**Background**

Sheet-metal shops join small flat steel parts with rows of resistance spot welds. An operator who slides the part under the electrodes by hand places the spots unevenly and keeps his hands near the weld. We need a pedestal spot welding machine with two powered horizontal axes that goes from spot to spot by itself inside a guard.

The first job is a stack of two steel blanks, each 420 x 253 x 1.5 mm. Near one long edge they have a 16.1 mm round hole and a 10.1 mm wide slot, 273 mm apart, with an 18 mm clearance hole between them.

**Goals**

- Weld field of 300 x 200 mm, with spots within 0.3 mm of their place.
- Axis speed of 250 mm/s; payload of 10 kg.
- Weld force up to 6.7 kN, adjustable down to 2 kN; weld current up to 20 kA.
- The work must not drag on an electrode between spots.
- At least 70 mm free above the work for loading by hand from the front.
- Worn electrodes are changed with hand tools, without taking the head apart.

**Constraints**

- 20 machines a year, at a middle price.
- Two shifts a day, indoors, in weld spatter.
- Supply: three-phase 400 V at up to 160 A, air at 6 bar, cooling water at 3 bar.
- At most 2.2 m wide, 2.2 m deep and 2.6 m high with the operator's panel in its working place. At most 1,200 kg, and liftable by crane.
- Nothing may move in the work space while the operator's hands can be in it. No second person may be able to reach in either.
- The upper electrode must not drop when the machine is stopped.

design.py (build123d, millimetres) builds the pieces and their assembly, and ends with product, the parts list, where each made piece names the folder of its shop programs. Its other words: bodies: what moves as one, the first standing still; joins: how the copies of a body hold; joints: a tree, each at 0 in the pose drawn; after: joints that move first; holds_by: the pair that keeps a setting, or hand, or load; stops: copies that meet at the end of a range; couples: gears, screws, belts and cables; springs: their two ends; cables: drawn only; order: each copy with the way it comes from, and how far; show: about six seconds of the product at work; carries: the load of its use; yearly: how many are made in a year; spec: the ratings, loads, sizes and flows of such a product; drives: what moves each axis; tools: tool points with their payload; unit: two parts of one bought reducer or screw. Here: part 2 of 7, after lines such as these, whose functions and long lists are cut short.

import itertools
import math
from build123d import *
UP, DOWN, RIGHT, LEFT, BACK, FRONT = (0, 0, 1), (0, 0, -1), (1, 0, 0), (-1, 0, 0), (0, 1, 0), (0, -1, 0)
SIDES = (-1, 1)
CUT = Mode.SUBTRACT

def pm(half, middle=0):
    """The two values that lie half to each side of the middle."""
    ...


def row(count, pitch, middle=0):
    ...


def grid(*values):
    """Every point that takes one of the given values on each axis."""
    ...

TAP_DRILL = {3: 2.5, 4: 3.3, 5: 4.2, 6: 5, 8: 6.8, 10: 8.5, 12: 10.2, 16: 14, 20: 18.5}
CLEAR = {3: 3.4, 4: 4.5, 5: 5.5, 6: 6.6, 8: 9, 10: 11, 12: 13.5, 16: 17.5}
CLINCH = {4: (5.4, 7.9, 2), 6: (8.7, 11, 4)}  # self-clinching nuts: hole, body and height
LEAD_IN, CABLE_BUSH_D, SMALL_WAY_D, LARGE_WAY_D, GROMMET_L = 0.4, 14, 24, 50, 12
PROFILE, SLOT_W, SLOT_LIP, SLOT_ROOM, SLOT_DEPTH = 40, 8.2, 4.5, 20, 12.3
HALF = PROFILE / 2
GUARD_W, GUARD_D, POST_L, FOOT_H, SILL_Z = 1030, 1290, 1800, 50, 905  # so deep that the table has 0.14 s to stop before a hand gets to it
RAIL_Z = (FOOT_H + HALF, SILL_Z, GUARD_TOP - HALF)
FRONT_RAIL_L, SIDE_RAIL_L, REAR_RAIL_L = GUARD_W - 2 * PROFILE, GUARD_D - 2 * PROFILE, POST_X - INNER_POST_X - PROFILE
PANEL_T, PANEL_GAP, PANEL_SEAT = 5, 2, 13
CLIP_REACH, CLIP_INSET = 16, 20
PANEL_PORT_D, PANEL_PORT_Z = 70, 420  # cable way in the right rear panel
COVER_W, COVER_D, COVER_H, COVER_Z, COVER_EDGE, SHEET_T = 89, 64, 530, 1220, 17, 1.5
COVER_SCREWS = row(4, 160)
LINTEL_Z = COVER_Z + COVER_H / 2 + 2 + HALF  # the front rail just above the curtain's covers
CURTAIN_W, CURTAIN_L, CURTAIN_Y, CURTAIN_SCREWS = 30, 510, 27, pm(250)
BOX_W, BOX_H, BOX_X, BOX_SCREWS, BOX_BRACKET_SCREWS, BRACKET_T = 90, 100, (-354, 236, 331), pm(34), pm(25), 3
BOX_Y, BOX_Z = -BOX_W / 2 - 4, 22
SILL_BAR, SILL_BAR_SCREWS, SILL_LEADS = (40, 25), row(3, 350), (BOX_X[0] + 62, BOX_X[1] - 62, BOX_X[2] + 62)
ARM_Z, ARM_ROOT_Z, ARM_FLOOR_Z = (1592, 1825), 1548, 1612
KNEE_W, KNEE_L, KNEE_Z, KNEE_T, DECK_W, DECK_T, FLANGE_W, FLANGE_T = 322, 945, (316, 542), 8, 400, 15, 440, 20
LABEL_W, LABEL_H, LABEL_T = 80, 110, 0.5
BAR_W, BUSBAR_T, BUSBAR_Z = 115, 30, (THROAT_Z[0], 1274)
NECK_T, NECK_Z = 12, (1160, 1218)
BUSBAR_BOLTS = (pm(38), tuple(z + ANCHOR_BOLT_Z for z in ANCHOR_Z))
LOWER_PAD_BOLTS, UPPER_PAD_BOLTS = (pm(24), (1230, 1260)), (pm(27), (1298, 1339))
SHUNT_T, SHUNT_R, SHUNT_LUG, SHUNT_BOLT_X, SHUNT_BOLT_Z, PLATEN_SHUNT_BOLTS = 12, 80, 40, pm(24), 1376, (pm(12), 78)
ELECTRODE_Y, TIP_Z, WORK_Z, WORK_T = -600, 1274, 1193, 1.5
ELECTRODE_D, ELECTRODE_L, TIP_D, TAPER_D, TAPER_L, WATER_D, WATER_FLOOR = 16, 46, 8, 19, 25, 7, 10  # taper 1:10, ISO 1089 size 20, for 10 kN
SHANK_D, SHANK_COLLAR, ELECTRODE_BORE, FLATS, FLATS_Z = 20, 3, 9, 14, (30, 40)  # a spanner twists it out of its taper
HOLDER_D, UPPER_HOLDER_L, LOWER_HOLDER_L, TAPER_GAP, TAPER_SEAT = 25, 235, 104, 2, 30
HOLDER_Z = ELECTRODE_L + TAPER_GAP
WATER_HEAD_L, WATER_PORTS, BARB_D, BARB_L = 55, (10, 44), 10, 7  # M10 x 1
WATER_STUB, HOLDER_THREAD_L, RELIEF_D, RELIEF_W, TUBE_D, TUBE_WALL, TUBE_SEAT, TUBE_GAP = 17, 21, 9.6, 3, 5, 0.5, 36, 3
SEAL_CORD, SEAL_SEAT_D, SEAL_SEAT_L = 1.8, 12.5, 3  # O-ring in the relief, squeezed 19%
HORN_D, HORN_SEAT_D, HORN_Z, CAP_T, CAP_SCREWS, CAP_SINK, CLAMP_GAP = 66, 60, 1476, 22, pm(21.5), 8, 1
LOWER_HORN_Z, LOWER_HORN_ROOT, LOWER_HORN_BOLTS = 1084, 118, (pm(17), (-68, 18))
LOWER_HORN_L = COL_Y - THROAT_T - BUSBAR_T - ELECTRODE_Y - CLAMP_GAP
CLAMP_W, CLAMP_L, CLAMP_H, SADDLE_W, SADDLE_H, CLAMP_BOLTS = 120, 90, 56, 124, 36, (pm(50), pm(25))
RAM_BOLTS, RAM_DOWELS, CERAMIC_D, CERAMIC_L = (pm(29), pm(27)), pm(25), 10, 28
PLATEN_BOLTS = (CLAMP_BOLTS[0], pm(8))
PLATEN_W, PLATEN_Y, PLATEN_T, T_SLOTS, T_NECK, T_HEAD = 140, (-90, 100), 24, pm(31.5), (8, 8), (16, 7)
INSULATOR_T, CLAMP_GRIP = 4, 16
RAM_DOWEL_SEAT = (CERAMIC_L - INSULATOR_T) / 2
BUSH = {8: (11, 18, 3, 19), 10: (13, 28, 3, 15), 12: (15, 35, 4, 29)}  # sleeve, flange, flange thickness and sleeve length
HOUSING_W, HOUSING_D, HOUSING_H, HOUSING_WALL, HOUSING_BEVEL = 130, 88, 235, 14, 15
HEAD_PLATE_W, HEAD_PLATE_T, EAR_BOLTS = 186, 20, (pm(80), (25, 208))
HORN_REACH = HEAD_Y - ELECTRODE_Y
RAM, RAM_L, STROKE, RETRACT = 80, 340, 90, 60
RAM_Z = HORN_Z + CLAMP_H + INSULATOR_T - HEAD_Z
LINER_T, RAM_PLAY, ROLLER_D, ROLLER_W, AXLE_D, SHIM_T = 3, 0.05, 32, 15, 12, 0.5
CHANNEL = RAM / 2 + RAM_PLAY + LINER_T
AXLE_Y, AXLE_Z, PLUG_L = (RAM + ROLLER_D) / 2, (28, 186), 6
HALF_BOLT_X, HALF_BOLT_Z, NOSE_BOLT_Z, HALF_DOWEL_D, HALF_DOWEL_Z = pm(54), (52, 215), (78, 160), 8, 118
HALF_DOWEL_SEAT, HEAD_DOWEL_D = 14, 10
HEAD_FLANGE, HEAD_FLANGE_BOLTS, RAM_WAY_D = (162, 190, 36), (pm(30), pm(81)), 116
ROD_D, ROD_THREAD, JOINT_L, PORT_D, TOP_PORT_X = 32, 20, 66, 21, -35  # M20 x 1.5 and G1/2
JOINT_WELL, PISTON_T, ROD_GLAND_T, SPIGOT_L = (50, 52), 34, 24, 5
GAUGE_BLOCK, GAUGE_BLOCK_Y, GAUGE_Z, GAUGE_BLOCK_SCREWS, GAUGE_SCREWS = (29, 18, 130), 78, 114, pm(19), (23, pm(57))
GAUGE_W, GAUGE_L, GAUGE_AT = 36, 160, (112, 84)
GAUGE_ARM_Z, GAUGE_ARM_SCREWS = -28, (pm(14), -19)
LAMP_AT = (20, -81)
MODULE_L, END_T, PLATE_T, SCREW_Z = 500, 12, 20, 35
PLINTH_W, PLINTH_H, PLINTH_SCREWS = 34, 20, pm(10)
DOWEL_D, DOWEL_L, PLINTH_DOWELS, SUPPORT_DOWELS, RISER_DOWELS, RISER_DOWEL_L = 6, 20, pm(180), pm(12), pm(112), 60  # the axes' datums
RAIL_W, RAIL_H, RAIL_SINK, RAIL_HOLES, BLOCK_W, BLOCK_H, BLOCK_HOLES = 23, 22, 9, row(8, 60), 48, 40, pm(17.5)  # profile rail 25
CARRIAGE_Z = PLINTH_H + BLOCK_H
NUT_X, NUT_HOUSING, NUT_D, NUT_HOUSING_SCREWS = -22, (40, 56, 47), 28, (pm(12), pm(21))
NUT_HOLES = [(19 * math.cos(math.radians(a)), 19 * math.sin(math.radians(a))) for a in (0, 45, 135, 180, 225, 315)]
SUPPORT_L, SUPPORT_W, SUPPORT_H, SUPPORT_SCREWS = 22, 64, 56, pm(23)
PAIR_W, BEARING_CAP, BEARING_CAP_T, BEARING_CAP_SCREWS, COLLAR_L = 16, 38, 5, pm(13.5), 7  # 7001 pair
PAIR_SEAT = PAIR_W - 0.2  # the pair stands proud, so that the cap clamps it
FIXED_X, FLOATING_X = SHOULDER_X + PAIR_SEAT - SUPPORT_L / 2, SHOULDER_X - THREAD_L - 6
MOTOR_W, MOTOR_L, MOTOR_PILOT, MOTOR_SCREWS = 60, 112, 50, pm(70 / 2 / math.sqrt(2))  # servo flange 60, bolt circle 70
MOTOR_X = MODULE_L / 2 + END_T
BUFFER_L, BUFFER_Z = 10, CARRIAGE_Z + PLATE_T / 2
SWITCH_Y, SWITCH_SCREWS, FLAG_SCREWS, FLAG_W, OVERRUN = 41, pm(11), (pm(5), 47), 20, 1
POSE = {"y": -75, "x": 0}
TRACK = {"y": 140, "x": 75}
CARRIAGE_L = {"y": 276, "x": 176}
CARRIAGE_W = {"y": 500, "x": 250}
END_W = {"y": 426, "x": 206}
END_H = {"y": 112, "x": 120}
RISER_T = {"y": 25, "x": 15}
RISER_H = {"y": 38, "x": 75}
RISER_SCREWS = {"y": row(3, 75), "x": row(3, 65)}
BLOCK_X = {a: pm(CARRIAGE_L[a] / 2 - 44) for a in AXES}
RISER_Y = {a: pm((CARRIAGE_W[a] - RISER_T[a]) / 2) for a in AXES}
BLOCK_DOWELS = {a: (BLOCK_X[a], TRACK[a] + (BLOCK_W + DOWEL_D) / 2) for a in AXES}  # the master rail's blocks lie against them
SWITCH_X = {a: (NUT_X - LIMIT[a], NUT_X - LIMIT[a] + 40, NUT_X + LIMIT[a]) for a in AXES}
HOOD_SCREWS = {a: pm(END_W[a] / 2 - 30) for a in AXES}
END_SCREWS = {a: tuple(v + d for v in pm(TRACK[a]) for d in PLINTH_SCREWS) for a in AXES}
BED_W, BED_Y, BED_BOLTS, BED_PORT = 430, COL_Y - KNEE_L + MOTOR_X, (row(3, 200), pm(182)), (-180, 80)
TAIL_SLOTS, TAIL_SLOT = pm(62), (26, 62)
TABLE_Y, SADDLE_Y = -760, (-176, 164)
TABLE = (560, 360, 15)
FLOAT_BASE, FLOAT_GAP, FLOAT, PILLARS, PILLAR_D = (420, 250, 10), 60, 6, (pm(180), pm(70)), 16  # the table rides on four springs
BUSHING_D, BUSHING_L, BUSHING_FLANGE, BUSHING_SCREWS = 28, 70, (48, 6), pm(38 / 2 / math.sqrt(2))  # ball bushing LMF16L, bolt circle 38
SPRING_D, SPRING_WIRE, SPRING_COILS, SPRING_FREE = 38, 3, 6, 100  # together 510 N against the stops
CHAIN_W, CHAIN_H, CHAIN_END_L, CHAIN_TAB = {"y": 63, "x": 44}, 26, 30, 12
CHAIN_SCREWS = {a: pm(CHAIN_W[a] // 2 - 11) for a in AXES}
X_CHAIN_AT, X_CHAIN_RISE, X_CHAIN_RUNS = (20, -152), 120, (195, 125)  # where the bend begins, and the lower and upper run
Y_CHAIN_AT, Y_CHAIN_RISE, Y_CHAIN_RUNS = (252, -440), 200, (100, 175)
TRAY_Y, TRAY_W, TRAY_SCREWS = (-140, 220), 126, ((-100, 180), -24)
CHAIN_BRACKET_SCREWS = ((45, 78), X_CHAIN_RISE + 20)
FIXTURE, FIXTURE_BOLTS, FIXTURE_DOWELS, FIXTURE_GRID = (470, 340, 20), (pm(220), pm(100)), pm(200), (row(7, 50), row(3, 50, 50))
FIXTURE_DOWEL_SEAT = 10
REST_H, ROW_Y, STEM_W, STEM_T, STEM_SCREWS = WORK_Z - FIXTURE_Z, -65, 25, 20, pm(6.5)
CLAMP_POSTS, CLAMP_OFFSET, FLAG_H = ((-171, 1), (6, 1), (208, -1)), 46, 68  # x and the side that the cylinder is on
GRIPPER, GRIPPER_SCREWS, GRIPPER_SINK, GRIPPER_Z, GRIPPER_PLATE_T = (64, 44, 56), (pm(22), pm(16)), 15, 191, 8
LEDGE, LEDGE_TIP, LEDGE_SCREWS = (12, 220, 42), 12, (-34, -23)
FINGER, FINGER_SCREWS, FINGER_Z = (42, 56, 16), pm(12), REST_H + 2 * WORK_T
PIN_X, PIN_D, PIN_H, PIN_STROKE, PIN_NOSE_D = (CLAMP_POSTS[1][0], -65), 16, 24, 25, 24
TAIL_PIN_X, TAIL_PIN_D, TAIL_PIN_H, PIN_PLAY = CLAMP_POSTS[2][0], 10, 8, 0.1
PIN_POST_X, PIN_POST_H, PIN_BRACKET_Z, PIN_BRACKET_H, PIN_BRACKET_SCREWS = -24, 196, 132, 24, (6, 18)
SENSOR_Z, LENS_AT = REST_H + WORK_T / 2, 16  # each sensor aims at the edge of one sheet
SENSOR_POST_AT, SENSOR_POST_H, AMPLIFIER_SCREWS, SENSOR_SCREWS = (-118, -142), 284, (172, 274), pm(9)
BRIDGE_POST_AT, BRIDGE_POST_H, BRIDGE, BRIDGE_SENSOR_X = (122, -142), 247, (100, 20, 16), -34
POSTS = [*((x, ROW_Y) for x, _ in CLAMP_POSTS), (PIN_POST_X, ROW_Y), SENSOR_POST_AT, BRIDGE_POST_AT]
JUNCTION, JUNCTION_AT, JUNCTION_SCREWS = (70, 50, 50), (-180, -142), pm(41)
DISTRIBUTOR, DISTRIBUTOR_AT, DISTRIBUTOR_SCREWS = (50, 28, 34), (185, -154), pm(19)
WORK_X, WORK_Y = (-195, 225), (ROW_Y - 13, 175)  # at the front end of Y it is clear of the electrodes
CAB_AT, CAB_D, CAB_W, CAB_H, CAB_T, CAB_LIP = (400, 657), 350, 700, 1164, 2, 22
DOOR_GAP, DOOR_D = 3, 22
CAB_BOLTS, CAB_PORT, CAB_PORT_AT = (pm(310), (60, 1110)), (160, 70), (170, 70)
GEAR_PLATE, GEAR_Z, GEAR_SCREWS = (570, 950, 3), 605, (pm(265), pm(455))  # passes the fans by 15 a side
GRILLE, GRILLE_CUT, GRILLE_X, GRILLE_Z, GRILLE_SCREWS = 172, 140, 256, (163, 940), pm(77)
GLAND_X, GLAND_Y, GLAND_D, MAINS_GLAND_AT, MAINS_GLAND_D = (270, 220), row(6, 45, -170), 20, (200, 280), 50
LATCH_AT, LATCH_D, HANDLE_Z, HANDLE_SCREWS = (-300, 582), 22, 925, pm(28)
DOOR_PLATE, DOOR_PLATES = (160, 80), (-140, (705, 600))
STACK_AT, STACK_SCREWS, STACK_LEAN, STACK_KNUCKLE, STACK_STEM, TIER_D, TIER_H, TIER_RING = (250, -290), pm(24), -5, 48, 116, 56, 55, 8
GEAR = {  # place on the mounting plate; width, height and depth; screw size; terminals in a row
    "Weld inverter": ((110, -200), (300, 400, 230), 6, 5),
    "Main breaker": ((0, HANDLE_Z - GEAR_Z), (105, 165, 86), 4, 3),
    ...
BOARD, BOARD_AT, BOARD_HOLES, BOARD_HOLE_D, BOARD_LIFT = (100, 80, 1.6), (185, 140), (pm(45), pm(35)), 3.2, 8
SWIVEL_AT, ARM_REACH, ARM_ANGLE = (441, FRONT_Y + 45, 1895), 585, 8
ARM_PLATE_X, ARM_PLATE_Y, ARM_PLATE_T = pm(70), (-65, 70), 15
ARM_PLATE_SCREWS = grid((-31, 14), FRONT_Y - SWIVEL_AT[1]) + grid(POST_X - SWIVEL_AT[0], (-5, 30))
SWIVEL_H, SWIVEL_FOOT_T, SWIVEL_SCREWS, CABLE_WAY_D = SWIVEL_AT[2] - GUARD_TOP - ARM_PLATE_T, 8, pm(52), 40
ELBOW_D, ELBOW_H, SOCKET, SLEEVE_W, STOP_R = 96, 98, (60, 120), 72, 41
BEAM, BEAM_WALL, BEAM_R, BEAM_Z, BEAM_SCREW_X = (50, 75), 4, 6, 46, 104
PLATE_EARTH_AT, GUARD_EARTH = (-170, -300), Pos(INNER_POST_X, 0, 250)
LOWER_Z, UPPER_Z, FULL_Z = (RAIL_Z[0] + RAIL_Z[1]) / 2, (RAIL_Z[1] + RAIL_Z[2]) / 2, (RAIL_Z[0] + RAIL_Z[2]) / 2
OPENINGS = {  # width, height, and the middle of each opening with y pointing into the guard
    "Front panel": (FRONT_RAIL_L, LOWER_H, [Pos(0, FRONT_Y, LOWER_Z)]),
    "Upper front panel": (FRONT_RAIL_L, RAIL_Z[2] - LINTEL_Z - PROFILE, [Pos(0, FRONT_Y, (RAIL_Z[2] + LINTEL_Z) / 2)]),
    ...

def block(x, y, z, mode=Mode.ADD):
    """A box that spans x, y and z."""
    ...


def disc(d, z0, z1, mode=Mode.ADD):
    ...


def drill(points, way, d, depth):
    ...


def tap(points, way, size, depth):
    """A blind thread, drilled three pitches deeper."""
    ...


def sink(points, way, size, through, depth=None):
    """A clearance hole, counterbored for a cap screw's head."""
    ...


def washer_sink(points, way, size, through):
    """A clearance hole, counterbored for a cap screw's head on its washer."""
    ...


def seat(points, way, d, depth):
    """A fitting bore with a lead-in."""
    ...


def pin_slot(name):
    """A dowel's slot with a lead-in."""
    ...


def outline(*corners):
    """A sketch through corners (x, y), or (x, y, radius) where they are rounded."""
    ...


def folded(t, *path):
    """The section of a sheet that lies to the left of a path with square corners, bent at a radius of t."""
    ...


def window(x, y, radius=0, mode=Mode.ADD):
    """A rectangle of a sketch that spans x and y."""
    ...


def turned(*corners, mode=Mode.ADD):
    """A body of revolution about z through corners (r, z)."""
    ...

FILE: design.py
def make_busbar():
    """Its four anchor bolts carry the horn; the neck above them gives, and keeps that load off the transformer's pad."""
    with BuildPart() as bar:
        block(pm(BAR_W / 2), (-BUSBAR_T, 0), BUSBAR_Z)
        block(pm(BAR_W / 2), (NECK_T - BUSBAR_T, 0), NECK_Z, CUT)
        drill(grid(LOWER_PAD_BOLTS[0], 0, LOWER_PAD_BOLTS[1]), FRONT, CLEAR[10], BUSBAR_T)
        drill(grid(BUSBAR_BOLTS[0], 0, BUSBAR_BOLTS[1]), FRONT, BUSH[12][0] + 0.5, BUSBAR_T)
        washer_sink([(x, 0, LOWER_HORN_Z + z) for x, z in grid(*LOWER_HORN_BOLTS)], FRONT, 12, BUSBAR_T)
    return bar.part


def make_lower_horn():
    r = HORN_D / 2
    with BuildPart() as horn:
        with BuildSketch(Plane.YZ):
            add(outline((0, r), (-LOWER_HORN_L, r), (-LOWER_HORN_L, -r), (60 - LOWER_HORN_L, -r, 50), (-80, r - LOWER_HORN_ROOT), (0, r - LOWER_HORN_ROOT)))
        extrude(amount=r, both=True)
        drill([(0, -LOWER_HORN_L - CLAMP_GAP, r)], DOWN, HOLDER_D, HORN_D)
        tap(grid(CAP_SCREWS, -LOWER_HORN_L, 0), BACK, 8, 20)
        tap(grid(LOWER_HORN_BOLTS[0], 0, LOWER_HORN_BOLTS[1]), FRONT, 12, 32)
    return horn.part


def make_upper_horn():
    end = HORN_REACH - CLAMP_GAP
    with BuildPart() as horn:
        disc(HORN_SEAT_D, -CLAMP_L / 2, end)
        disc(HORN_D, CLAMP_L / 2 + 3, end)  # 3 of slide to line up the electrodes
        chamfer([horn.edges().filter_by(GeomType.CIRCLE).sort_by(Axis.Z)[k] for k in (0, -1)], 1)
        drill([(0, -HORN_D / 2, HORN_REACH)], BACK, HOLDER_D, HORN_D)
        tap(grid(CAP_SCREWS, 0, end), DOWN, 8, 20)
    return horn.part


def make_holder_cap():
    with BuildPart() as cap:
        disc(HORN_D, 0, CAP_T)
        chamfer(cap.edges().sort_by(Axis.Z)[-1], 2)
        drill([(0, -HORN_D / 2, -CLAMP_GAP)], BACK, HOLDER_D, HORN_D)
        sink(grid(CAP_SCREWS, 0, CAP_T), DOWN, 8, CAP_T, CAP_SINK)
    return cap.part


def make_horn_clamp():
    with BuildPart() as clamp:
        with BuildSketch(Plane.XZ):
            window(pm(CLAMP_W / 2), (CLAMP_GAP / 2, CLAMP_H))
            Circle(HORN_SEAT_D / 2, mode=CUT)
        extrude(amount=CLAMP_L / 2, both=True)
        drill(grid(*RAM_BOLTS, 0), UP, BUSH[10][1] + 1, CLAMP_H - CLAMP_GRIP)
        drill(grid(*RAM_BOLTS, 0), UP, BUSH[10][0] + 0.5, CLAMP_H)
        seat(grid(0, RAM_DOWELS, CLAMP_H), DOWN, CERAMIC_D, RAM_DOWEL_SEAT + 2)
        tap(grid(*CLAMP_BOLTS, CLAMP_GAP / 2), UP, 8, 23)
    return clamp.part


def make_horn_saddle():
    with BuildPart() as saddle:
        with BuildSketch(Plane.XZ):
            window(pm(SADDLE_W / 2), (-SADDLE_H, -CLAMP_GAP / 2))
            Circle(HORN_SEAT_D / 2, mode=CUT)
        extrude(amount=RAM / 2, both=True)
        sink(grid(*CLAMP_BOLTS, -SADDLE_H), UP, 8, SADDLE_H)
        tap(grid(*PLATEN_BOLTS, -SADDLE_H), UP, 8, 19)
    return saddle.part


def make_platen():
    with BuildPart() as platen:
        block(pm(PLATEN_W / 2), PLATEN_Y, (0, PLATEN_T))
        for x in T_SLOTS:  # T-slots 8, DIN 650, for projection tools
            block(pm(T_NECK[0] / 2, x), PLATEN_Y, (0, T_NECK[1]), CUT)
            block(pm(T_HEAD[0] / 2, x), PLATEN_Y, (T_NECK[1], T_NECK[1] + T_HEAD[1]), CUT)
        drill(grid(*PLATEN_BOLTS, 0), UP, CLEAR[8], PLATEN_T)
        drill(grid(*CLAMP_BOLTS, 0), UP, CLEAR[8], PLATEN_T)  # the key's way to the saddle's screws
        drill(grid(*PLATEN_SHUNT_BOLTS, 0), UP, CLEAR[10], PLATEN_T)
    return platen.part


def make_head_insulator():
    with BuildPart() as plate:
        with BuildSketch():
            RectangleRounded(RAM + 16, CLAMP_L, 3)
        extrude(amount=INSULATOR_T)
        drill(grid(*RAM_BOLTS, 0) + grid(0, RAM_DOWELS, 0), UP, CLEAR[10], INSULATOR_T)
    return plate.part


def insulating_bush(size):
    sleeve, flange, t, length = BUSH[size]
    with BuildPart() as bush:
        disc(flange, 0, t)
        disc(sleeve, -length, 0)
        chamfer(bush.edges().sort_by(Axis.Z)[0], LEAD_IN)
        disc(size + 0.3, -length, t, CUT)
    return bush.part


def make_small_bush():
    return insulating_bush(8)


def make_head_bush():
    return insulating_bush(10)


def make_large_bush():
    return insulating_bush(12)


def make_electrode():
    r, collar, end = ELECTRODE_D / 2, ELECTRODE_L - SHANK_COLLAR, HOLDER_Z + TAPER_L
    cone = TAPER_D / 2 + 0.01  # driven 0.02 tight into the holder
    with BuildPart() as electrode:
        turned((0, 0), (TIP_D / 2, 0), (r, 3), (r, collar - 2), (SHANK_D / 2, collar), (SHANK_D / 2, ELECTRODE_L), (cone + TAPER_GAP / 20, ELECTRODE_L),
               (cone - TAPER_L / 20, end), (0, end))
        disc(ELECTRODE_BORE, WATER_FLOOR, end, CUT)
        for s in SIDES:
            block((s * FLATS / 2, s * SHANK_D), pm(r), FLATS_Z, CUT)
    return electrode.part


def holder(length):
    with BuildPart() as tube:
        disc(HOLDER_D, 0, length)
        chamfer(tube.edges().filter_by(GeomType.CIRCLE), 1)
        disc(TAP_DRILL[12], 0, length, CUT)
        turned((0, 0), (TAPER_D / 2, 0), (TAPER_D / 2 - TAPER_SEAT / 20, TAPER_SEAT), (0, TAPER_SEAT), mode=CUT)
        disc(12, length - HOLDER_THREAD_L, length, CUT)
        seat([(0, 0, length)], DOWN, SEAL_SEAT_D, SEAL_SEAT_L)
    return tube.part


def make_upper_holder():
    return holder(UPPER_HOLDER_L)


def make_lower_holder():
    return holder(LOWER_HOLDER_L)


def make_water_head():
    r = HOLDER_D / 2
    with BuildPart() as head:
        turned((0, -WATER_STUB), (4.9, -WATER_STUB), (6, 1.1 - WATER_STUB), (6, -RELIEF_W), (RELIEF_D / 2, -RELIEF_W), (RELIEF_D / 2, 0),
               (r, 0), (r, WATER_HEAD_L - 1), (r - 1, WATER_HEAD_L), (0, WATER_HEAD_L))
        disc(WATER_D, -WATER_STUB, WATER_PORTS[0] + 6, CUT)
        disc(TUBE_D + 0.1, 0, WATER_PORTS[1] + 5, CUT)
        drill(grid(-r, 0, WATER_PORTS), RIGHT, BARB_D, BARB_L + 1.5)
        drill(grid(-r, 0, WATER_PORTS), RIGHT, BARB_D - 1, BARB_L + 4.5)
    return head.part


def water_tube(holder_length):
    return ring(TUBE_D, TUBE_D - 2 * TUBE_WALL, HOLDER_Z + holder_length + TUBE_SEAT - WATER_FLOOR - TUBE_GAP)


def make_upper_water_tube():
    return water_tube(UPPER_HOLDER_L)


def make_lower_water_tube():
    return water_tube(LOWER_HOLDER_L)


# ---------------------------------------------------------------- Head


def housing_half(side, joint=0):
    with BuildPart() as half:
        with BuildSketch():
            window(pm(HOUSING_W / 2), (joint, side * HOUSING_D))
            window(pm(CHANNEL), (0, side * (HOUSING_D - HOUSING_WALL)), mode=CUT)
        extrude(amount=HOUSING_H)
        for s in SIDES:
            axles = grid(s * HOUSING_W / 2, side * AXLE_Y, AXLE_Z)
            drill(axles, (-s, 0, 0), AXLE_D, HOUSING_W / 2)
            drill(axles, (-s, 0, 0), 15, PLUG_L + 5)
            drill(axles, (-s, 0, 0), 16, PLUG_L + 2)  # M16 x 1
        tap(grid(HEAD_FLANGE_BOLTS[0], side * HEAD_FLANGE_BOLTS[1][1], HOUSING_H), DOWN, 8, 16)
    return half.part


def make_front_housing():
    with BuildPart() as half:
        add(housing_half(-1, -SHIM_T))
        chamfer(half.edges().filter_by(Axis.Z).group_by(Axis.Y)[0], HOUSING_BEVEL)
        seat(grid(HALF_BOLT_X[1], -SHIM_T, HALF_DOWEL_Z), FRONT, HALF_DOWEL_D, HALF_DOWEL_SEAT)
        pin_slot("housing")
        tap(grid(HALF_BOLT_X, -SHIM_T, HALF_BOLT_Z), FRONT, 8, 16)
        tap(grid(*LAMP_AT, 0), UP, 6, 12)
    return half.part


def make_rear_housing():
    with BuildPart() as half:
        add(housing_half(1))
        sink(grid(HALF_BOLT_X, HOUSING_D, HALF_BOLT_Z), FRONT, 8, HOUSING_D)
        tap(grid(HALF_BOLT_X, HOUSING_D, NOSE_BOLT_Z), FRONT, 10, 24)
        seat(grid(HALF_BOLT_X, 0, HALF_DOWEL_Z), BACK, HALF_DOWEL_D, HALF_DOWEL_SEAT)
        seat(grid(HALF_BOLT_X, HOUSING_D, HALF_DOWEL_Z), FRONT, HEAD_DOWEL_D, 16)
        tap([(HOUSING_W / 2, GAUGE_BLOCK_Y, GAUGE_Z + z) for z in GAUGE_BLOCK_SCREWS], LEFT, 5, 10)
    return half.part


def make_guide_shim():
    """Lies between the housing's halves. It is chosen in steps of 0.01 so that the rollers nip the ram by 0.02, and a thinner one takes up wear."""
    with BuildPart() as shim:
        block(pm(10), (-SHIM_T, 0), (0, HOUSING_H - 0.4))
        drill(grid(0, 0, (*HALF_BOLT_Z, HALF_DOWEL_Z)), FRONT, CLEAR[8], SHIM_T)
    return shim.part


def make_head_plate():
    """Screwed to the housing on the bench; the screws through its ears are driven from the front."""
    with BuildPart() as plate:
        block(pm(HEAD_PLATE_W / 2), (0, HEAD_PLATE_T), (0, ARM_Z[1] - ARM_Z[0]))
        sink(grid(HALF_BOLT_X, HEAD_PLATE_T, NOSE_BOLT_Z), FRONT, 10, HEAD_PLATE_T)
        drill(grid(EAR_BOLTS[0], 0, EAR_BOLTS[1]), BACK, CLEAR[10], HEAD_PLATE_T)
        seat(grid(HALF_BOLT_X[1], 0, HALF_DOWEL_Z), BACK, HEAD_DOWEL_D, HEAD_PLATE_T)
        pin_slot("head plate")
    return plate.part


def make_ram_liner():
    with BuildPart() as liner:
        block(pm(LINER_T / 2), pm(HOUSING_D - HOUSING_WALL - 0.2), (0, HOUSING_H - 0.2))
        drill(grid(-LINER_T / 2, pm(AXLE_Y), AXLE_Z), RIGHT, AXLE_D + 0.3, LINER_T)
    return liner.part


def make_roller_axle():
    with BuildPart() as axle:
        disc(AXLE_D - 0.01, *pm(HOUSING_W / 2 - PLUG_L - 0.5))
        chamfer(axle.edges().filter_by(GeomType.CIRCLE), 0.8)
    return axle.part


def make_ram():
    with BuildPart() as ram:
        block(pm(RAM / 2), pm(RAM / 2), (0, RAM_L))
        drill([(0, 0, RAM_L)], DOWN, *JOINT_WELL)
        tap([(0, 0, RAM_L - JOINT_WELL[1])], DOWN, ROD_THREAD, 26)
        tap(grid(*RAM_BOLTS, 0), UP, 10, 20)
        seat(grid(0, RAM_DOWELS, 0), UP, CERAMIC_D, RAM_DOWEL_SEAT + 0.5)
        tap(grid(GAUGE_ARM_SCREWS[0], RAM / 2, GAUGE_ARM_Z + GAUGE_ARM_SCREWS[1] - RAM_Z), FRONT, 6, 11)
    return ram.part


def make_gauge_block():
    w, d, h = GAUGE_BLOCK
    with BuildPart() as bar:
        block((0, w), pm(d / 2), pm(h / 2))
        sink(grid(w, 0, GAUGE_BLOCK_SCREWS), LEFT, 5, w)
        drill(grid(GAUGE_SCREWS[0], -d / 2, GAUGE_SCREWS[1]), BACK, 4, d)
    return bar.part


def make_gauge_arm():
    x, y = GAUGE_AT[0], GAUGE_AT[1] - RAM / 2
    with BuildPart() as arm:
        with BuildSketch(Plane.YZ.offset(-30)):
            add(folded(BRACKET_T, (y + 10, 0), (0, 0), (0, -55)))
        extrude(amount=x + 52)
        block((-30, CLAMP_W / 2 + 5), (0, BRACKET_T), (-55, -27), CUT)  # clear of the live clamp
        drill(grid(GAUGE_ARM_SCREWS[0], 0, GAUGE_ARM_SCREWS[1]), BACK, CLEAR[6], BRACKET_T)
        drill([(x, y, 0)], DOWN, CLEAR[6], BRACKET_T)
    return arm.part


# ---------------------------------------------------------------- Table


def module_dowels(axis):
    return grid(PLINTH_DOWELS, pm(TRACK[axis]), 0) + grid((FIXED_X, FLOATING_X), SUPPORT_DOWELS, 0)


def saddle_dowels():
    """They pass through the left riser into the Y carriage, and square X to Y."""
    return [(RISER_Y["y"][0], BED_Y + POSE["y"] - TABLE_Y + y, 0) for y in RISER_DOWELS]


def module_seats(axis):
    """The threads that a module needs in the plate under it, and its dowel holes, which are reamed in one set-up."""
    drill(grid(RAIL_HOLES, pm(TRACK[axis]), 0) + grid((FIXED_X, FLOATING_X), SUPPORT_SCREWS, 0), DOWN, 6, PLATE_T)
    tap([(x + d, SWITCH_Y, 0) for x in SWITCH_X[axis] for d in SWITCH_SCREWS], DOWN, 3, 7)
    seat(module_dowels(axis), DOWN, DOWEL_D, PLATE_T)


def make_bed_plate():
    with BuildPart() as plate:
        block(pm(MOTOR_X), pm(BED_W / 2), (-PLATE_T, 0))
        module_seats("y")
        sink(grid(*BED_BOLTS, 0), DOWN, 10, PLATE_T)
        drill(grid(*BED_PORT, 0), DOWN, LARGE_WAY_D, PLATE_T)
    return plate.part


def make_saddle_plate():
    middle, x, (front, rear) = BED_Y + POSE["y"] - TABLE_Y, MODULE_L / 2, SADDLE_Y
    tab = Y_CHAIN_AT[0] + CHAIN_W["y"] / 2  # carries the Y chain's end
    with BuildPart() as plate:
        with BuildSketch():
            add(outline((-x, front), (x, front), (x, rear - 50, 8), (tab, rear - 50, 8), (tab, rear, 8), (-x, rear)))
        extrude(amount=-PLATE_T)
        module_seats("x")
        sink([(x, middle + y, 0) for x, y in grid(RISER_Y["y"], RISER_SCREWS["y"])], DOWN, 8, PLATE_T)
        seat(saddle_dowels(), DOWN, DOWEL_D, PLATE_T)
        tap([(X_CHAIN_AT[0] + X_CHAIN_RUNS[0] + CHAIN_TAB, X_CHAIN_AT[1] + d, 0) for d in CHAIN_SCREWS["x"]], DOWN, 4, 9)
        tap([(Y_CHAIN_AT[0] + d, Y_CHAIN_AT[1] - Y_CHAIN_RUNS[1] - CHAIN_TAB - TABLE_Y, -PLATE_T) for d in CHAIN_SCREWS["y"]], UP, 4, 9)
    return plate.part


def make_float_base():
    w, d, t = FLOAT_BASE
    with BuildPart() as plate:
        with BuildSketch():
            RectangleRounded(w, d, 30)
            RectangleRounded(290, 150, 30, mode=CUT)
        extrude(amount=-t)
        drill(grid(RISER_SCREWS["x"], RISER_Y["x"], 0), DOWN, CLEAR[6], t)
        drill(grid(*PILLARS, 0), DOWN, BUSHING_D + 1, t)  # each bushing finds its pillar before its screws are tightened
        drill([(x + u, y + v, 0) for x, y in grid(*PILLARS) for u, v in grid(BUSHING_SCREWS, BUSHING_SCREWS)], DOWN, 4, t)
    return plate.part


def make_float_spring():
    """Lifts the work off the lower electrode for each move, and lets it follow the horn's flex and the tip's wear in each weld."""
    return ring(SPRING_D, SPRING_D - 2 * SPRING_WIRE, FLOAT_GAP)


def make_table_plate():
    w, d, t = TABLE
    with BuildPart() as plate:
        with BuildSketch():
            RectangleRounded(w, d, 10)
            RectangleRounded(310, 250, 20, mode=CUT)
        extrude(amount=-t)
        drill(grid(*FIXTURE_BOLTS, 0), DOWN, 8, t)
        seat(grid(*PILLARS, -t), UP, PILLAR_D, t)
        seat(grid(FIXTURE_DOWELS, 0, 0), DOWN, CERAMIC_D, FIXTURE_DOWEL_SEAT)
        drill(grid(FIXTURE_DOWELS, 0, 0), DOWN, 5, t)  # knock-out hole
    return plate.part


def make_rail_plinth():
    with BuildPart() as plinth:
        block(pm(MODULE_L / 2), pm(PLINTH_W / 2), (0, PLINTH_H))
        block(pm(MODULE_L / 2), (RAIL_W / 2, PLINTH_W / 2), (PLINTH_H, PLINTH_H + 3))  # the rail's shoulder
        drill(grid(RAIL_HOLES, 0, 0), UP, CLEAR[6], PLINTH_H)
        for s in SIDES:
            tap(grid(s * MODULE_L / 2, PLINTH_SCREWS, PLINTH_H / 2), (-s, 0, 0), 6, 14)
        seat(grid(PLINTH_DOWELS[1], 0, 0), UP, DOWEL_D, PLINTH_H)
        pin_slot("plinth")
        seat([(MODULE_L / 2, 0, PLINTH_H / 2)], LEFT, DOWEL_D, DOWEL_L / 2 + 2)
    return plinth.part


def carriage_holes(axis):
    """Where the screws of the four blocks and of the nut housing pass."""
    blocks = [(x + u, y + v) for x, y in grid(BLOCK_X[axis], pm(TRACK[axis])) for u, v in grid(BLOCK_HOLES, BLOCK_HOLES)]
    return blocks + [(NUT_X + u, v) for u, v in grid(*NUT_HOUSING_SCREWS)]


def carriage(axis):
    with BuildPart() as plate:
        block(pm(CARRIAGE_L[axis] / 2), pm(CARRIAGE_W[axis] / 2), (0, PLATE_T))
        sink([(x, y, PLATE_T) for x, y in carriage_holes(axis)], DOWN, 6, PLATE_T)
        seat(grid(*BLOCK_DOWELS[axis], PLATE_T), DOWN, DOWEL_D, PLATE_T)
    return plate.part


def make_y_carriage():
    with BuildPart() as plate:
        add(carriage("y"))
        drill(grid(RISER_SCREWS["y"], RISER_Y["y"], 0), UP, 8, PLATE_T)
        seat(grid(RISER_DOWELS, RISER_Y["y"][1], PLATE_T), DOWN, DOWEL_D, PLATE_T)
    return plate.part


def make_x_carriage():
    with BuildPart() as plate:
        add(carriage("x"))
        drill(grid(RISER_SCREWS["x"], RISER_Y["x"], 0), UP, CLEAR[6], PLATE_T)
    return plate.part


def make_y_riser():
    with BuildPart() as bar:
        block(pm(CARRIAGE_L["y"] / 2), pm(RISER_T["y"] / 2), (0, RISER_H["y"]))
        drill(grid(RISER_SCREWS["y"], 0, 0), UP, CLEAR[8], RISER_H["y"])
        seat(grid(RISER_DOWELS, 0, RISER_H["y"]), DOWN, DOWEL_D, RISER_H["y"])
    return bar.part


def make_x_riser():
    t, h = RISER_T["x"], RISER_H["x"]
    with BuildPart() as plate:
        block(pm(CARRIAGE_L["x"] / 2), pm(t / 2), (0, h))
        tap(grid(RISER_SCREWS["x"], 0, 0), UP, 6, 18)
        tap(grid(RISER_SCREWS["x"], 0, h), DOWN, 6, 18)
        drill(grid(CHAIN_BRACKET_SCREWS[0], -t / 2, CHAIN_BRACKET_SCREWS[1] - CARRIAGE_Z - PLATE_T), BACK, 6, t)
    return plate.part


def end_plate(axis):
    w, h = END_W[axis] / 2, END_H[axis]
    with BuildPart() as plate:
        with BuildSketch(Plane.YZ):
            add(outline((-w, 0), (w, 0), (w, h, 3), (-w, h, 3)))
        extrude(amount=END_T)
        sink(grid(END_T, END_SCREWS[axis], PLINTH_H / 2), LEFT, 6, END_T)
        drill(grid(0, pm(TRACK[axis]), BUFFER_Z), RIGHT, 6, END_T)
        tap(grid(END_T / 2, HOOD_SCREWS[axis], h), DOWN, 4, 11)
    return plate.part


def motor_plate(axis):
    with BuildPart() as plate:
        add(end_plate(axis))
        seat([(END_T, 0, SCREW_Z)], LEFT, MOTOR_PILOT, END_T)
        seat(grid(0, pm(TRACK[axis]), PLINTH_H / 2), RIGHT, DOWEL_D, END_T)
        drill([(0, y, SCREW_Z + z) for y, z in grid(MOTOR_SCREWS, MOTOR_SCREWS)], RIGHT, 5, END_T)
    return plate.part


def make_y_motor_plate():
    return motor_plate("y")


def make_x_motor_plate():
    with BuildPart() as plate:
        add(motor_plate("x"))
        drill([(0, SWITCH_Y + 4, 12)], RIGHT, 11, END_T)  # the switches' lead
    return plate.part


def make_y_tail_plate():
    with BuildPart() as plate:
        add(end_plate("y"))
        with BuildSketch(Plane.YZ):
            with Locations(grid(TAIL_SLOTS, 48)):
                RectangleRounded(*TAIL_SLOT, 9)
        extrude(amount=END_T, mode=CUT)
    return plate.part


def make_x_tail_plate():
    return end_plate("x")


def hood(axis):
    w, skirt = END_W[axis] / 2 + 0.5 + SHEET_T, END_H[axis] - CARRIAGE_Z - PLATE_T - 4
    with BuildPart() as cover:
        with BuildSketch(Plane.YZ):
            add(folded(SHEET_T, (w, -skirt), (w, SHEET_T), (-w, SHEET_T), (-w, -skirt)))
        extrude(amount=MOTOR_X, both=True)
        drill(grid(pm(MOTOR_X - END_T / 2), HOOD_SCREWS[axis], 0), UP, CLEAR[4], SHEET_T)
    return cover.part


def make_y_hood():
    return hood("y")


def make_x_hood():
    return hood("x")


def screw_support():
    with BuildPart() as support:
        block(pm(SUPPORT_L / 2), pm(SUPPORT_W / 2), (0, SUPPORT_H))
        sink(grid(0, SUPPORT_SCREWS, SUPPORT_H), DOWN, 6, SUPPORT_H)
        seat(grid(0, SUPPORT_DOWELS[1], 0), UP, DOWEL_D, DOWEL_L / 2 + 2)
        pin_slot("support")
    return support.part


def make_fixed_support():
    with BuildPart() as support:
        add(screw_support())
        seat([(SUPPORT_L / 2, 0, SCREW_Z)], LEFT, 28, PAIR_SEAT)  # 7001 pair, H7
        drill([(SUPPORT_L / 2, 0, SCREW_Z)], LEFT, 23, SUPPORT_L)
        tap([(SUPPORT_L / 2, y, SCREW_Z + z) for y, z in grid(BEARING_CAP_SCREWS, BEARING_CAP_SCREWS)], LEFT, 4, 10)
    return support.part


def make_floating_support():
    with BuildPart() as support:
        add(screw_support())
        seat([(SUPPORT_L / 2, 0, SCREW_Z)], LEFT, 26, SUPPORT_L)  # 6000, H7
    return support.part


def make_bearing_cap():
    with BuildPart() as cap:
        with BuildSketch():
            RectangleRounded(BEARING_CAP, BEARING_CAP, 4)
        extrude(amount=BEARING_CAP_T)
        disc(23, 0, BEARING_CAP_T, CUT)
        drill(grid(BEARING_CAP_SCREWS, BEARING_CAP_SCREWS, 0), UP, CLEAR[4], BEARING_CAP_T)
    return cap.part


def make_nut_housing():
    length, w, h = NUT_HOUSING
    with BuildPart() as housing:
        block(pm(length / 2), pm(w / 2), (CARRIAGE_Z - h, CARRIAGE_Z))
        seat([(length / 2, 0, SCREW_Z)], LEFT, NUT_D, length)  # ball nut 16 x 5, DIN 69051, H7
        tap([(length / 2, y, SCREW_Z + z) for y, z in NUT_HOLES], LEFT, 5, 12)
        tap(grid(*NUT_HOUSING_SCREWS, CARRIAGE_Z), DOWN, 6, 9)
        tap(grid(FLAG_SCREWS[0], w / 2, FLAG_SCREWS[1]), FRONT, 3, 8)
    return housing.part


def make_switch_flag():
    y0, y1 = NUT_HOUSING[1] / 2, SWITCH_Y - SHEET_T / 2
    with BuildPart() as flag:
        with BuildSketch(Plane.YZ):
            add(folded(SHEET_T, (y0, 54), (y0, 30), (y1, 30), (y1, 11)))
        extrude(amount=FLAG_W / 2, both=True)
        drill(grid(FLAG_SCREWS[0], y0, FLAG_SCREWS[1]), BACK, CLEAR[3], SHEET_T)
    return flag.part


def make_chain_tray():
    with BuildPart() as tray:
        with BuildSketch(Plane.XZ.offset(-TRAY_Y[1])):
            add(folded(BRACKET_T, (TRAY_W, 0), (0, 0), (0, -38)))
        extrude(amount=TRAY_Y[1] - TRAY_Y[0])
        drill(grid(0, *TRAY_SCREWS), RIGHT, CLEAR[6], BRACKET_T)
        drill([(Y_CHAIN_AT[0] - KNEE_W / 2 + d, -Y_CHAIN_RUNS[0] - CHAIN_TAB, 0) for d in CHAIN_SCREWS["y"]], DOWN, CLINCH[4][0], BRACKET_T)
    return tray.part


def make_chain_bracket():
    end, y = X_CHAIN_AT[0] + X_CHAIN_RUNS[1] + CHAIN_TAB, X_CHAIN_AT[1] + CARRIAGE_W["x"] / 2
    start = CHAIN_BRACKET_SCREWS[0][0] - 12
    with BuildPart() as bracket:
        with BuildSketch(Plane.YZ.offset(start)):
            add(folded(BRACKET_T, (y - CHAIN_W["x"] / 2, 0), (0, 0), (0, 32)))
        extrude(amount=end + 10 - start)
        drill(grid(CHAIN_BRACKET_SCREWS[0], 0, CHAIN_BRACKET_SCREWS[1] - X_CHAIN_RISE), FRONT, CLEAR[6], BRACKET_T)
        drill([(end, y + d, 0) for d in CHAIN_SCREWS["x"]], UP, CLINCH[4][0], BRACKET_T)
    return bracket.part


# ---------------------------------------------------------------- Fixture


def make_fixture_insulator():
    with BuildPart() as plate:
        with BuildSketch():
            RectangleRounded(*FIXTURE[:2], 5)
        extrude(amount=INSULATOR_T)
        drill(grid(*FIXTURE_BOLTS, 0) + grid(FIXTURE_DOWELS, 0, 0), UP, CLEAR[10], INSULATOR_T)
    return plate.part


def make_fixture_plate():
    w, d, t = FIXTURE
    with BuildPart() as plate:
        with BuildSketch():
            RectangleRounded(w, d, 5)
        extrude(amount=-t)
        drill(grid(*FIXTURE_BOLTS, 0), DOWN, BUSH[8][0] + 0.5, t)
        drill(grid(*FIXTURE_GRID, 0), DOWN, 8, t)
        seat(grid(FIXTURE_DOWELS, 0, -t), UP, CERAMIC_D, CERAMIC_L - FIXTURE_DOWEL_SEAT - INSULATOR_T + 0.5)
        drill(grid(FIXTURE_DOWELS, 0, 0), DOWN, 5, t)  # vent
        sink([(x + u, y, -t) for x, y in POSTS for u in STEM_SCREWS], UP, 6, t)
        for (x, y), screws in ((JUNCTION_AT, JUNCTION_SCREWS), (DISTRIBUTOR_AT, DISTRIBUTOR_SCREWS)):
            tap([(x + u, y, 0) for u in screws], DOWN, 4, 13)
    return plate.part


def stem(height):
    with BuildPart() as post:
        block(pm(STEM_W / 2), pm(STEM_T / 2), (0, height))
        tap(grid(STEM_SCREWS, 0, 0), UP, 6, 15)
    return post.part


def make_clamp_post():
    w, reach, neck = STEM_W / 2, CLAMP_OFFSET + GRIPPER[0] / 2, REST_H - FLAG_H
    with BuildPart() as post:
        with BuildSketch(Plane.XZ):
            add(outline((-w, 0), (w, 0), (w, neck, 10), (reach, neck), (reach, REST_H), (-w, REST_H)))
        extrude(amount=STEM_T / 2, both=True)
        tap(grid(STEM_SCREWS, 0, 0), UP, 6, 15)
        tap([(0, 0, REST_H)], DOWN, 6, 12)
        drill([(CLAMP_OFFSET + x, -STEM_T / 2, GRIPPER_Z + z) for x, z in grid(*GRIPPER_SCREWS)], BACK, 4, STEM_T)
        drill([(0, -STEM_T / 2, REST_H + z) for z in LEDGE_SCREWS], BACK, CLEAR[5], STEM_T)
    return post.part


def make_rest_ledge():
    """Carries one side of the work to its rear edge, outside the lower electrode's field."""
    w, d, h = LEDGE
    with BuildPart() as ledge:
        with BuildSketch(Plane.YZ):
            add(outline((0, 0), (0, -h), (20, -h), (d, -LEDGE_TIP, 3), (d, 0, 3)))
        extrude(amount=w / 2, both=True)
        tap(grid(0, 0, LEDGE_SCREWS), BACK, 5, 12)
    return ledge.part


def make_clamp_finger():
    w, length, t = FINGER
    with BuildPart() as finger:
        with BuildSketch():
            window(pm(w / 2), (-12, length - 12), 4)
        extrude(amount=t)
        drill(grid(FINGER_SCREWS, 0, 0), UP, CLEAR[5], t)
    return finger.part

def make_pin_post():
    with BuildPart() as post:
        add(stem(PIN_POST_H))
        sink([(STEM_W / 2, 0, PIN_BRACKET_Z + z) for z in PIN_BRACKET_SCREWS], LEFT, 5, STEM_W)
    return post.part


def make_pin_bracket():
    reach = PIN_POST_X - STEM_W / 2 - PIN_X[1]
    with BuildPart() as bracket:
        with BuildSketch():
            add(outline((reach, -18), (reach, 18), (-18, 18, 6), (-18, -18, 6)))
        extrude(amount=PIN_BRACKET_H)
        disc(PIN_NOSE_D, 0, PIN_BRACKET_H, CUT)  # M24 x 2, the cylinder's nose
        tap(grid(reach, 0, PIN_BRACKET_SCREWS), LEFT, 5, 12)
    return bracket.part


def make_sensor_post():
    with BuildPart() as post:
        add(stem(SENSOR_POST_H))
        drill(grid(-STEM_W / 2, 0, AMPLIFIER_SCREWS + tuple(SENSOR_Z + z for z in SENSOR_SCREWS)), RIGHT, 4, STEM_W)
    return post.part


def make_bridge_post():
    with BuildPart() as post:
        add(stem(BRIDGE_POST_H))
        tap(grid(STEM_SCREWS, 0, BRIDGE_POST_H), DOWN, 6, 12)
    return post.part


def make_sensor_bridge():
    length, w, t = BRIDGE
    with BuildPart() as bar:
        block(pm(length / 2), pm(w / 2), (0, t))
        drill(grid(STEM_SCREWS, 0, 0), UP, CLEAR[6], t)
        drill([(BRIDGE_SENSOR_X + x, 0, 0) for x in SENSOR_SCREWS], UP, 4, t)
    return bar.part


def make_work_sheet():
    """The retracting pin is its datum, and the tail pin clocks it in a slot; the tall pin only guides it down."""
    with BuildPart() as sheet:
        with BuildSketch():
            window(WORK_X, WORK_Y, 8)
            with Locations((TAIL_PIN_X, ROW_Y)):
                SlotOverall(TAIL_PIN_D + 4, TAIL_PIN_D + PIN_PLAY, mode=CUT)
        extrude(amount=WORK_T)
        for x, play in zip(PIN_X, (2, PIN_PLAY)):
            drill([(x, ROW_Y, 0)], UP, PIN_D + play, WORK_T)
    return sheet.part


# ---------------------------------------------------------------- Guard


def profile_section():
    """The corners of the slotted profile's outline and of its four voids."""
    mouth, room, lip, floor = SLOT_W / 2, SLOT_ROOM / 2, HALF - SLOT_LIP, HALF - SLOT_DEPTH
    flank = [(mouth, HALF), (mouth, lip), (room, lip), (room, room + 2.3), (floor - 2.3, floor)]
    side = [(HALF, HALF, 3), *flank, *[(-x, y) for x, y in flank[::-1]]]
    void = [(12.2, 12.2), (17.6, 12.2), (17.6, 17.6), (12.2, 17.6)]
    rim, voids = [], []
    for _ in range(4):
        rim, voids = rim + side, voids + [void]
        side, void = ([(-c[1], c[0], *c[2:]) for c in corners] for corners in (side, void))
    return rim, voids


def profile(z0, z1):
    rim, voids = profile_section()
    with BuildPart() as bar:
        with BuildSketch(Plane.XY.offset(z0)):
            add(outline(*rim))
            for void in voids:
                add(outline(*void), mode=CUT)
            Circle(TAP_DRILL[8] / 2, mode=CUT)
        extrude(amount=z1 - z0)
    return bar.part


def make_guard_post():
    levels = tuple(z - FOOT_H for z in RAIL_Z)
    with BuildPart() as post:
        add(profile(0, POST_L))
        disc(8, 0, 26, CUT)
        drill(grid(-HALF, 0, (*levels, LINTEL_Z - FOOT_H)), RIGHT, 6.2, PROFILE)  # the 5 mm key's way to the rails' screws
        drill(grid(0, -HALF, levels), BACK, 6.5, PROFILE)
    return post.part


def guard_rail(length):
    with BuildPart() as rail:
        add(profile(*pm(length / 2)))
        for s in SIDES:
            drill([(0, 0, s * length / 2)], (0, 0, -s), 8, 20)
    return rail.part


def make_front_rail():
    return guard_rail(FRONT_RAIL_L)


def make_side_rail():
    return guard_rail(SIDE_RAIL_L)


def make_rear_rail():
    return guard_rail(REAR_RAIL_L)


def clip_spots(width, height):
    """Each clip round an opening: where it stands on the frame, and its angle from upright."""
    wide = width > 400
    across, along = (row(3, width / 2 - CLIP_INSET), (0,)) if wide else ((0,), pm(height / 4))
    return [(x, s * height / 2, 90 + 90 * s) for x in across for s in SIDES] + [(s * width / 2, z, -90 * s) for z in along for s in SIDES]


def guard_panel(name):
    width, height, _ = OPENINGS[name]
    holes = [(x + CLIP_REACH * math.sin(math.radians(a)), z + CLIP_REACH * math.cos(math.radians(a)), 0) for x, z, a in clip_spots(width, height)]
    with BuildPart() as panel:
        with BuildSketch():
            RectangleRounded(width - 2 * PANEL_GAP, height - 2 * PANEL_GAP, 3)
        extrude(amount=PANEL_T)
        drill(holes, UP, 7, PANEL_T)
    return panel.part


def make_front_panel():
    return guard_panel("Front panel")


def make_upper_front_panel():
    return guard_panel("Upper front panel")


def make_lower_side_panel():
    return guard_panel("Lower side panel")


def make_upper_side_panel():
    return guard_panel("Upper side panel")


def make_blind_panel():
    return guard_panel("Blind panel")


def make_rear_panel():
    with BuildPart() as panel:
        add(guard_panel("Rear panel"))
        drill([(0, PANEL_PORT_Z - FULL_Z, 0)], UP, PANEL_PORT_D, PANEL_T)
    return panel.part


def make_curtain_cover():
    x, y = COVER_W - COVER_EDGE, -HALF - SHEET_T
    with BuildPart() as cover:
        with BuildSketch():
            add(folded(SHEET_T, (-COVER_EDGE, y), (x, y), (x, y + COVER_D)))
        extrude(amount=COVER_H / 2, both=True)
        with BuildSketch(Plane.YZ.offset(x)):
            window(pm(9, CURTAIN_Y), pm(CURTAIN_L / 2), 2)
        extrude(amount=-SHEET_T, mode=CUT)
        drill(grid(0, y, COVER_SCREWS), BACK, CLEAR[6], SHEET_T)
    return cover.part


def make_sill_bar():
    """Closes the gap under the light curtain's field; the buttons' leads pass beneath it."""
    (w, h), half = SILL_BAR, FRONT_RAIL_L / 2 - 1
    with BuildPart() as bar:
        block(pm(half), pm(w / 2, 10), (0, h))
        for s in SIDES:
            block((s * 440, s * half), (14, w / 2 + 10), (0, h), CUT)  # clear of the curtain's sockets
        for x in SILL_LEADS:
            block(pm(5, x), pm(w / 2, 10), (0, 16), CUT)
        sink(grid(SILL_BAR_SCREWS, 0, h), DOWN, 6, h, h - 10)
    return bar.part


def make_box_bracket():
    with BuildPart() as bracket:
        with BuildSketch(Plane.YZ):
            add(folded(BRACKET_T, (0, -14), (0, BOX_Z), (BOX_Y - BOX_W / 2, BOX_Z)))
        extrude(amount=BOX_W / 2, both=True)
        drill(grid(BOX_BRACKET_SCREWS, 0, 0), FRONT, CLEAR[6], BRACKET_T)
        drill(grid(BOX_SCREWS, BOX_Y, BOX_Z), DOWN, CLEAR[4], BRACKET_T)
        drill([(0, BOX_Y, BOX_Z)], DOWN, CABLE_BUSH_D, BRACKET_T)
    return bracket.part


# ---------------------------------------------------------------- Cabinet


def make_cabinet_shell():
    w = CAB_W / 2
    with BuildPart() as shell:
        with BuildSketch():
            add(folded(CAB_T, (CAB_D, w - CAB_LIP), (CAB_D, w), (0, w), (0, -w), (CAB_D, -w), (CAB_D, CAB_LIP - w)))
        extrude(amount=CAB_H)
        with BuildSketch(Plane.YZ):
            window(pm(CAB_PORT[0] / 2, CAB_PORT_AT[0]), pm(CAB_PORT[1] / 2, CAB_PORT_AT[1]), 20)
        extrude(amount=CAB_T, mode=CUT)
        drill(grid(0, *CAB_BOLTS), RIGHT, CLEAR[8], CAB_T)
        drill([(0, y, GEAR_Z + z) for y, z in grid(*GEAR_SCREWS)], RIGHT, CLEAR[8], CAB_T)
        for s, z in zip(SIDES, GRILLE_Z):
            block(pm(GRILLE_CUT / 2, GRILLE_X), (s * w, s * (w - CAB_T)), pm(GRILLE_CUT / 2, z), CUT)
            drill([(GRILLE_X + u, s * w, z + v) for u, v in grid(GRILLE_SCREWS, GRILLE_SCREWS)], (0, -s, 0), CLEAR[4], CAB_T)
    return shell.part


def cabinet_end(*path):
    """Roof or floor; path is the section of the lip that the door's seal bears on."""
    lip, relief = CAB_W / 2 - CAB_LIP - 0.3, CAB_D - 4 * CAB_T
    with BuildPart() as plate:
        with BuildSketch():
            window((0, CAB_D), pm(CAB_W / 2), 2 * CAB_T)
            window((relief, CAB_D), pm(lip + CAB_T), mode=CUT)  # the bend's reliefs are welded shut
        extrude(amount=CAB_T)
        with BuildSketch(Plane.XZ):
            add(folded(CAB_T, *path))
        extrude(amount=lip, both=True)
    return plate.part


def make_cabinet_roof():
    with BuildPart() as plate:
        add(cabinet_end((CAB_D, CAB_T - CAB_LIP), (CAB_D, CAB_T), (0, CAB_T)))
        drill([(STACK_AT[0], STACK_AT[1] + y, 0) for y in STACK_SCREWS], UP, CLEAR[4], CAB_T)
        drill(grid(*STACK_AT, 0), UP, CABLE_BUSH_D, CAB_T)
    return plate.part


def make_cabinet_floor():
    with BuildPart() as plate:
        add(cabinet_end((0, 0), (CAB_D, 0), (CAB_D, CAB_LIP)))
        drill(grid(GLAND_X, GLAND_Y, 0), UP, GLAND_D + 0.5, CAB_T)
        drill(grid(*MAINS_GLAND_AT, 0), UP, MAINS_GLAND_D + 0.5, CAB_T)
    return plate.part


def make_cabinet_door():
    w, h, t = CAB_W / 2, CAB_H / 2 + CAB_T, SHEET_T
    with BuildPart() as door:
        for plane, across, along in ((Plane.XY, w, h), (Plane.XZ, h, w)):
            with BuildSketch(plane):
                add(folded(t, (-DOOR_D, -across), (0, -across), (0, across), (-DOOR_D, across)))
            extrude(amount=along - 3 * t, both=True)  # the corners are welded shut
        drill([(0, LATCH_AT[0], LATCH_AT[1] - CAB_H / 2)], LEFT, LATCH_D + 0.5, t)
        drill([(0, 0, HANDLE_Z - CAB_H / 2)], LEFT, 30, t)
        drill(grid(0, HANDLE_SCREWS, HANDLE_Z - CAB_H / 2), LEFT, CLINCH[4][0], t)
    return door.part


def make_door_plate():
    with BuildPart() as plate:
        with BuildSketch(Plane.YZ):
            RectangleRounded(*DOOR_PLATE, 4)
        extrude(amount=LABEL_T)
    return plate.part


def gear_lugs(name):
    """The screw holes of a unit in the cabinet, from its middle."""
    w, h, _ = GEAR[name][1]
    return grid(pm(w / 2 - 30) if w > 200 else 0, pm(h / 2 + 8))


def make_mounting_plate():
    w, h, t = GEAR_PLATE
    with BuildPart() as plate:
        with BuildSketch():
            RectangleRounded(w, h, 8)
        extrude(amount=-t)
        drill(grid(*GEAR_SCREWS, 0), DOWN, CLEAR[8], t)
        for name, ((x, y), _, size, _) in GEAR.items():
            drill([(x + u, y + v, 0) for u, v in gear_lugs(name)], DOWN, CLINCH[size][0], t)
        drill(grid(*PLATE_EARTH_AT, 0), DOWN, CLINCH[6][0], t)
        drill([(BOARD_AT[0] + u, BOARD_AT[1] + v, 0) for u, v in grid(*BOARD_HOLES)], DOWN, 3, t)
    return plate.part


def make_valve_board():
    w, h, t = BOARD
    with BuildPart() as board:
        block(pm(w / 2), pm(h / 2), (0, t))
        drill(grid(*BOARD_HOLES, 0), UP, BOARD_HOLE_D, t)
    return board.part


# ---------------------------------------------------------------- Swing arm and pendant


def make_arm_plate():
    with BuildPart() as plate:
        with BuildSketch():
            window(ARM_PLATE_X, ARM_PLATE_Y, 4)
        extrude(amount=ARM_PLATE_T)
        sink([(x, y, ARM_PLATE_T) for x, y in ARM_PLATE_SCREWS], DOWN, 6, ARM_PLATE_T)
        drill(grid(SWIVEL_SCREWS, SWIVEL_SCREWS, 0), UP, 6, ARM_PLATE_T)
        disc(SMALL_WAY_D, 0, ARM_PLATE_T, CUT)
    return plate.part


def make_arm_beam():
    w, h = BEAM
    with BuildPart() as beam:
        with BuildSketch(Plane.YZ):
            RectangleRounded(w, h, BEAM_R)
            RectangleRounded(w - 2 * BEAM_WALL, h - 2 * BEAM_WALL, BEAM_R - BEAM_WALL, mode=CUT)
        extrude(amount=ARM_REACH / 2 - SOCKET[0], both=True)
        drill(grid(pm(ARM_REACH / 2 - BEAM_SCREW_X), -w / 2, 0), BACK, CLEAR[6], w)
    return beam.part
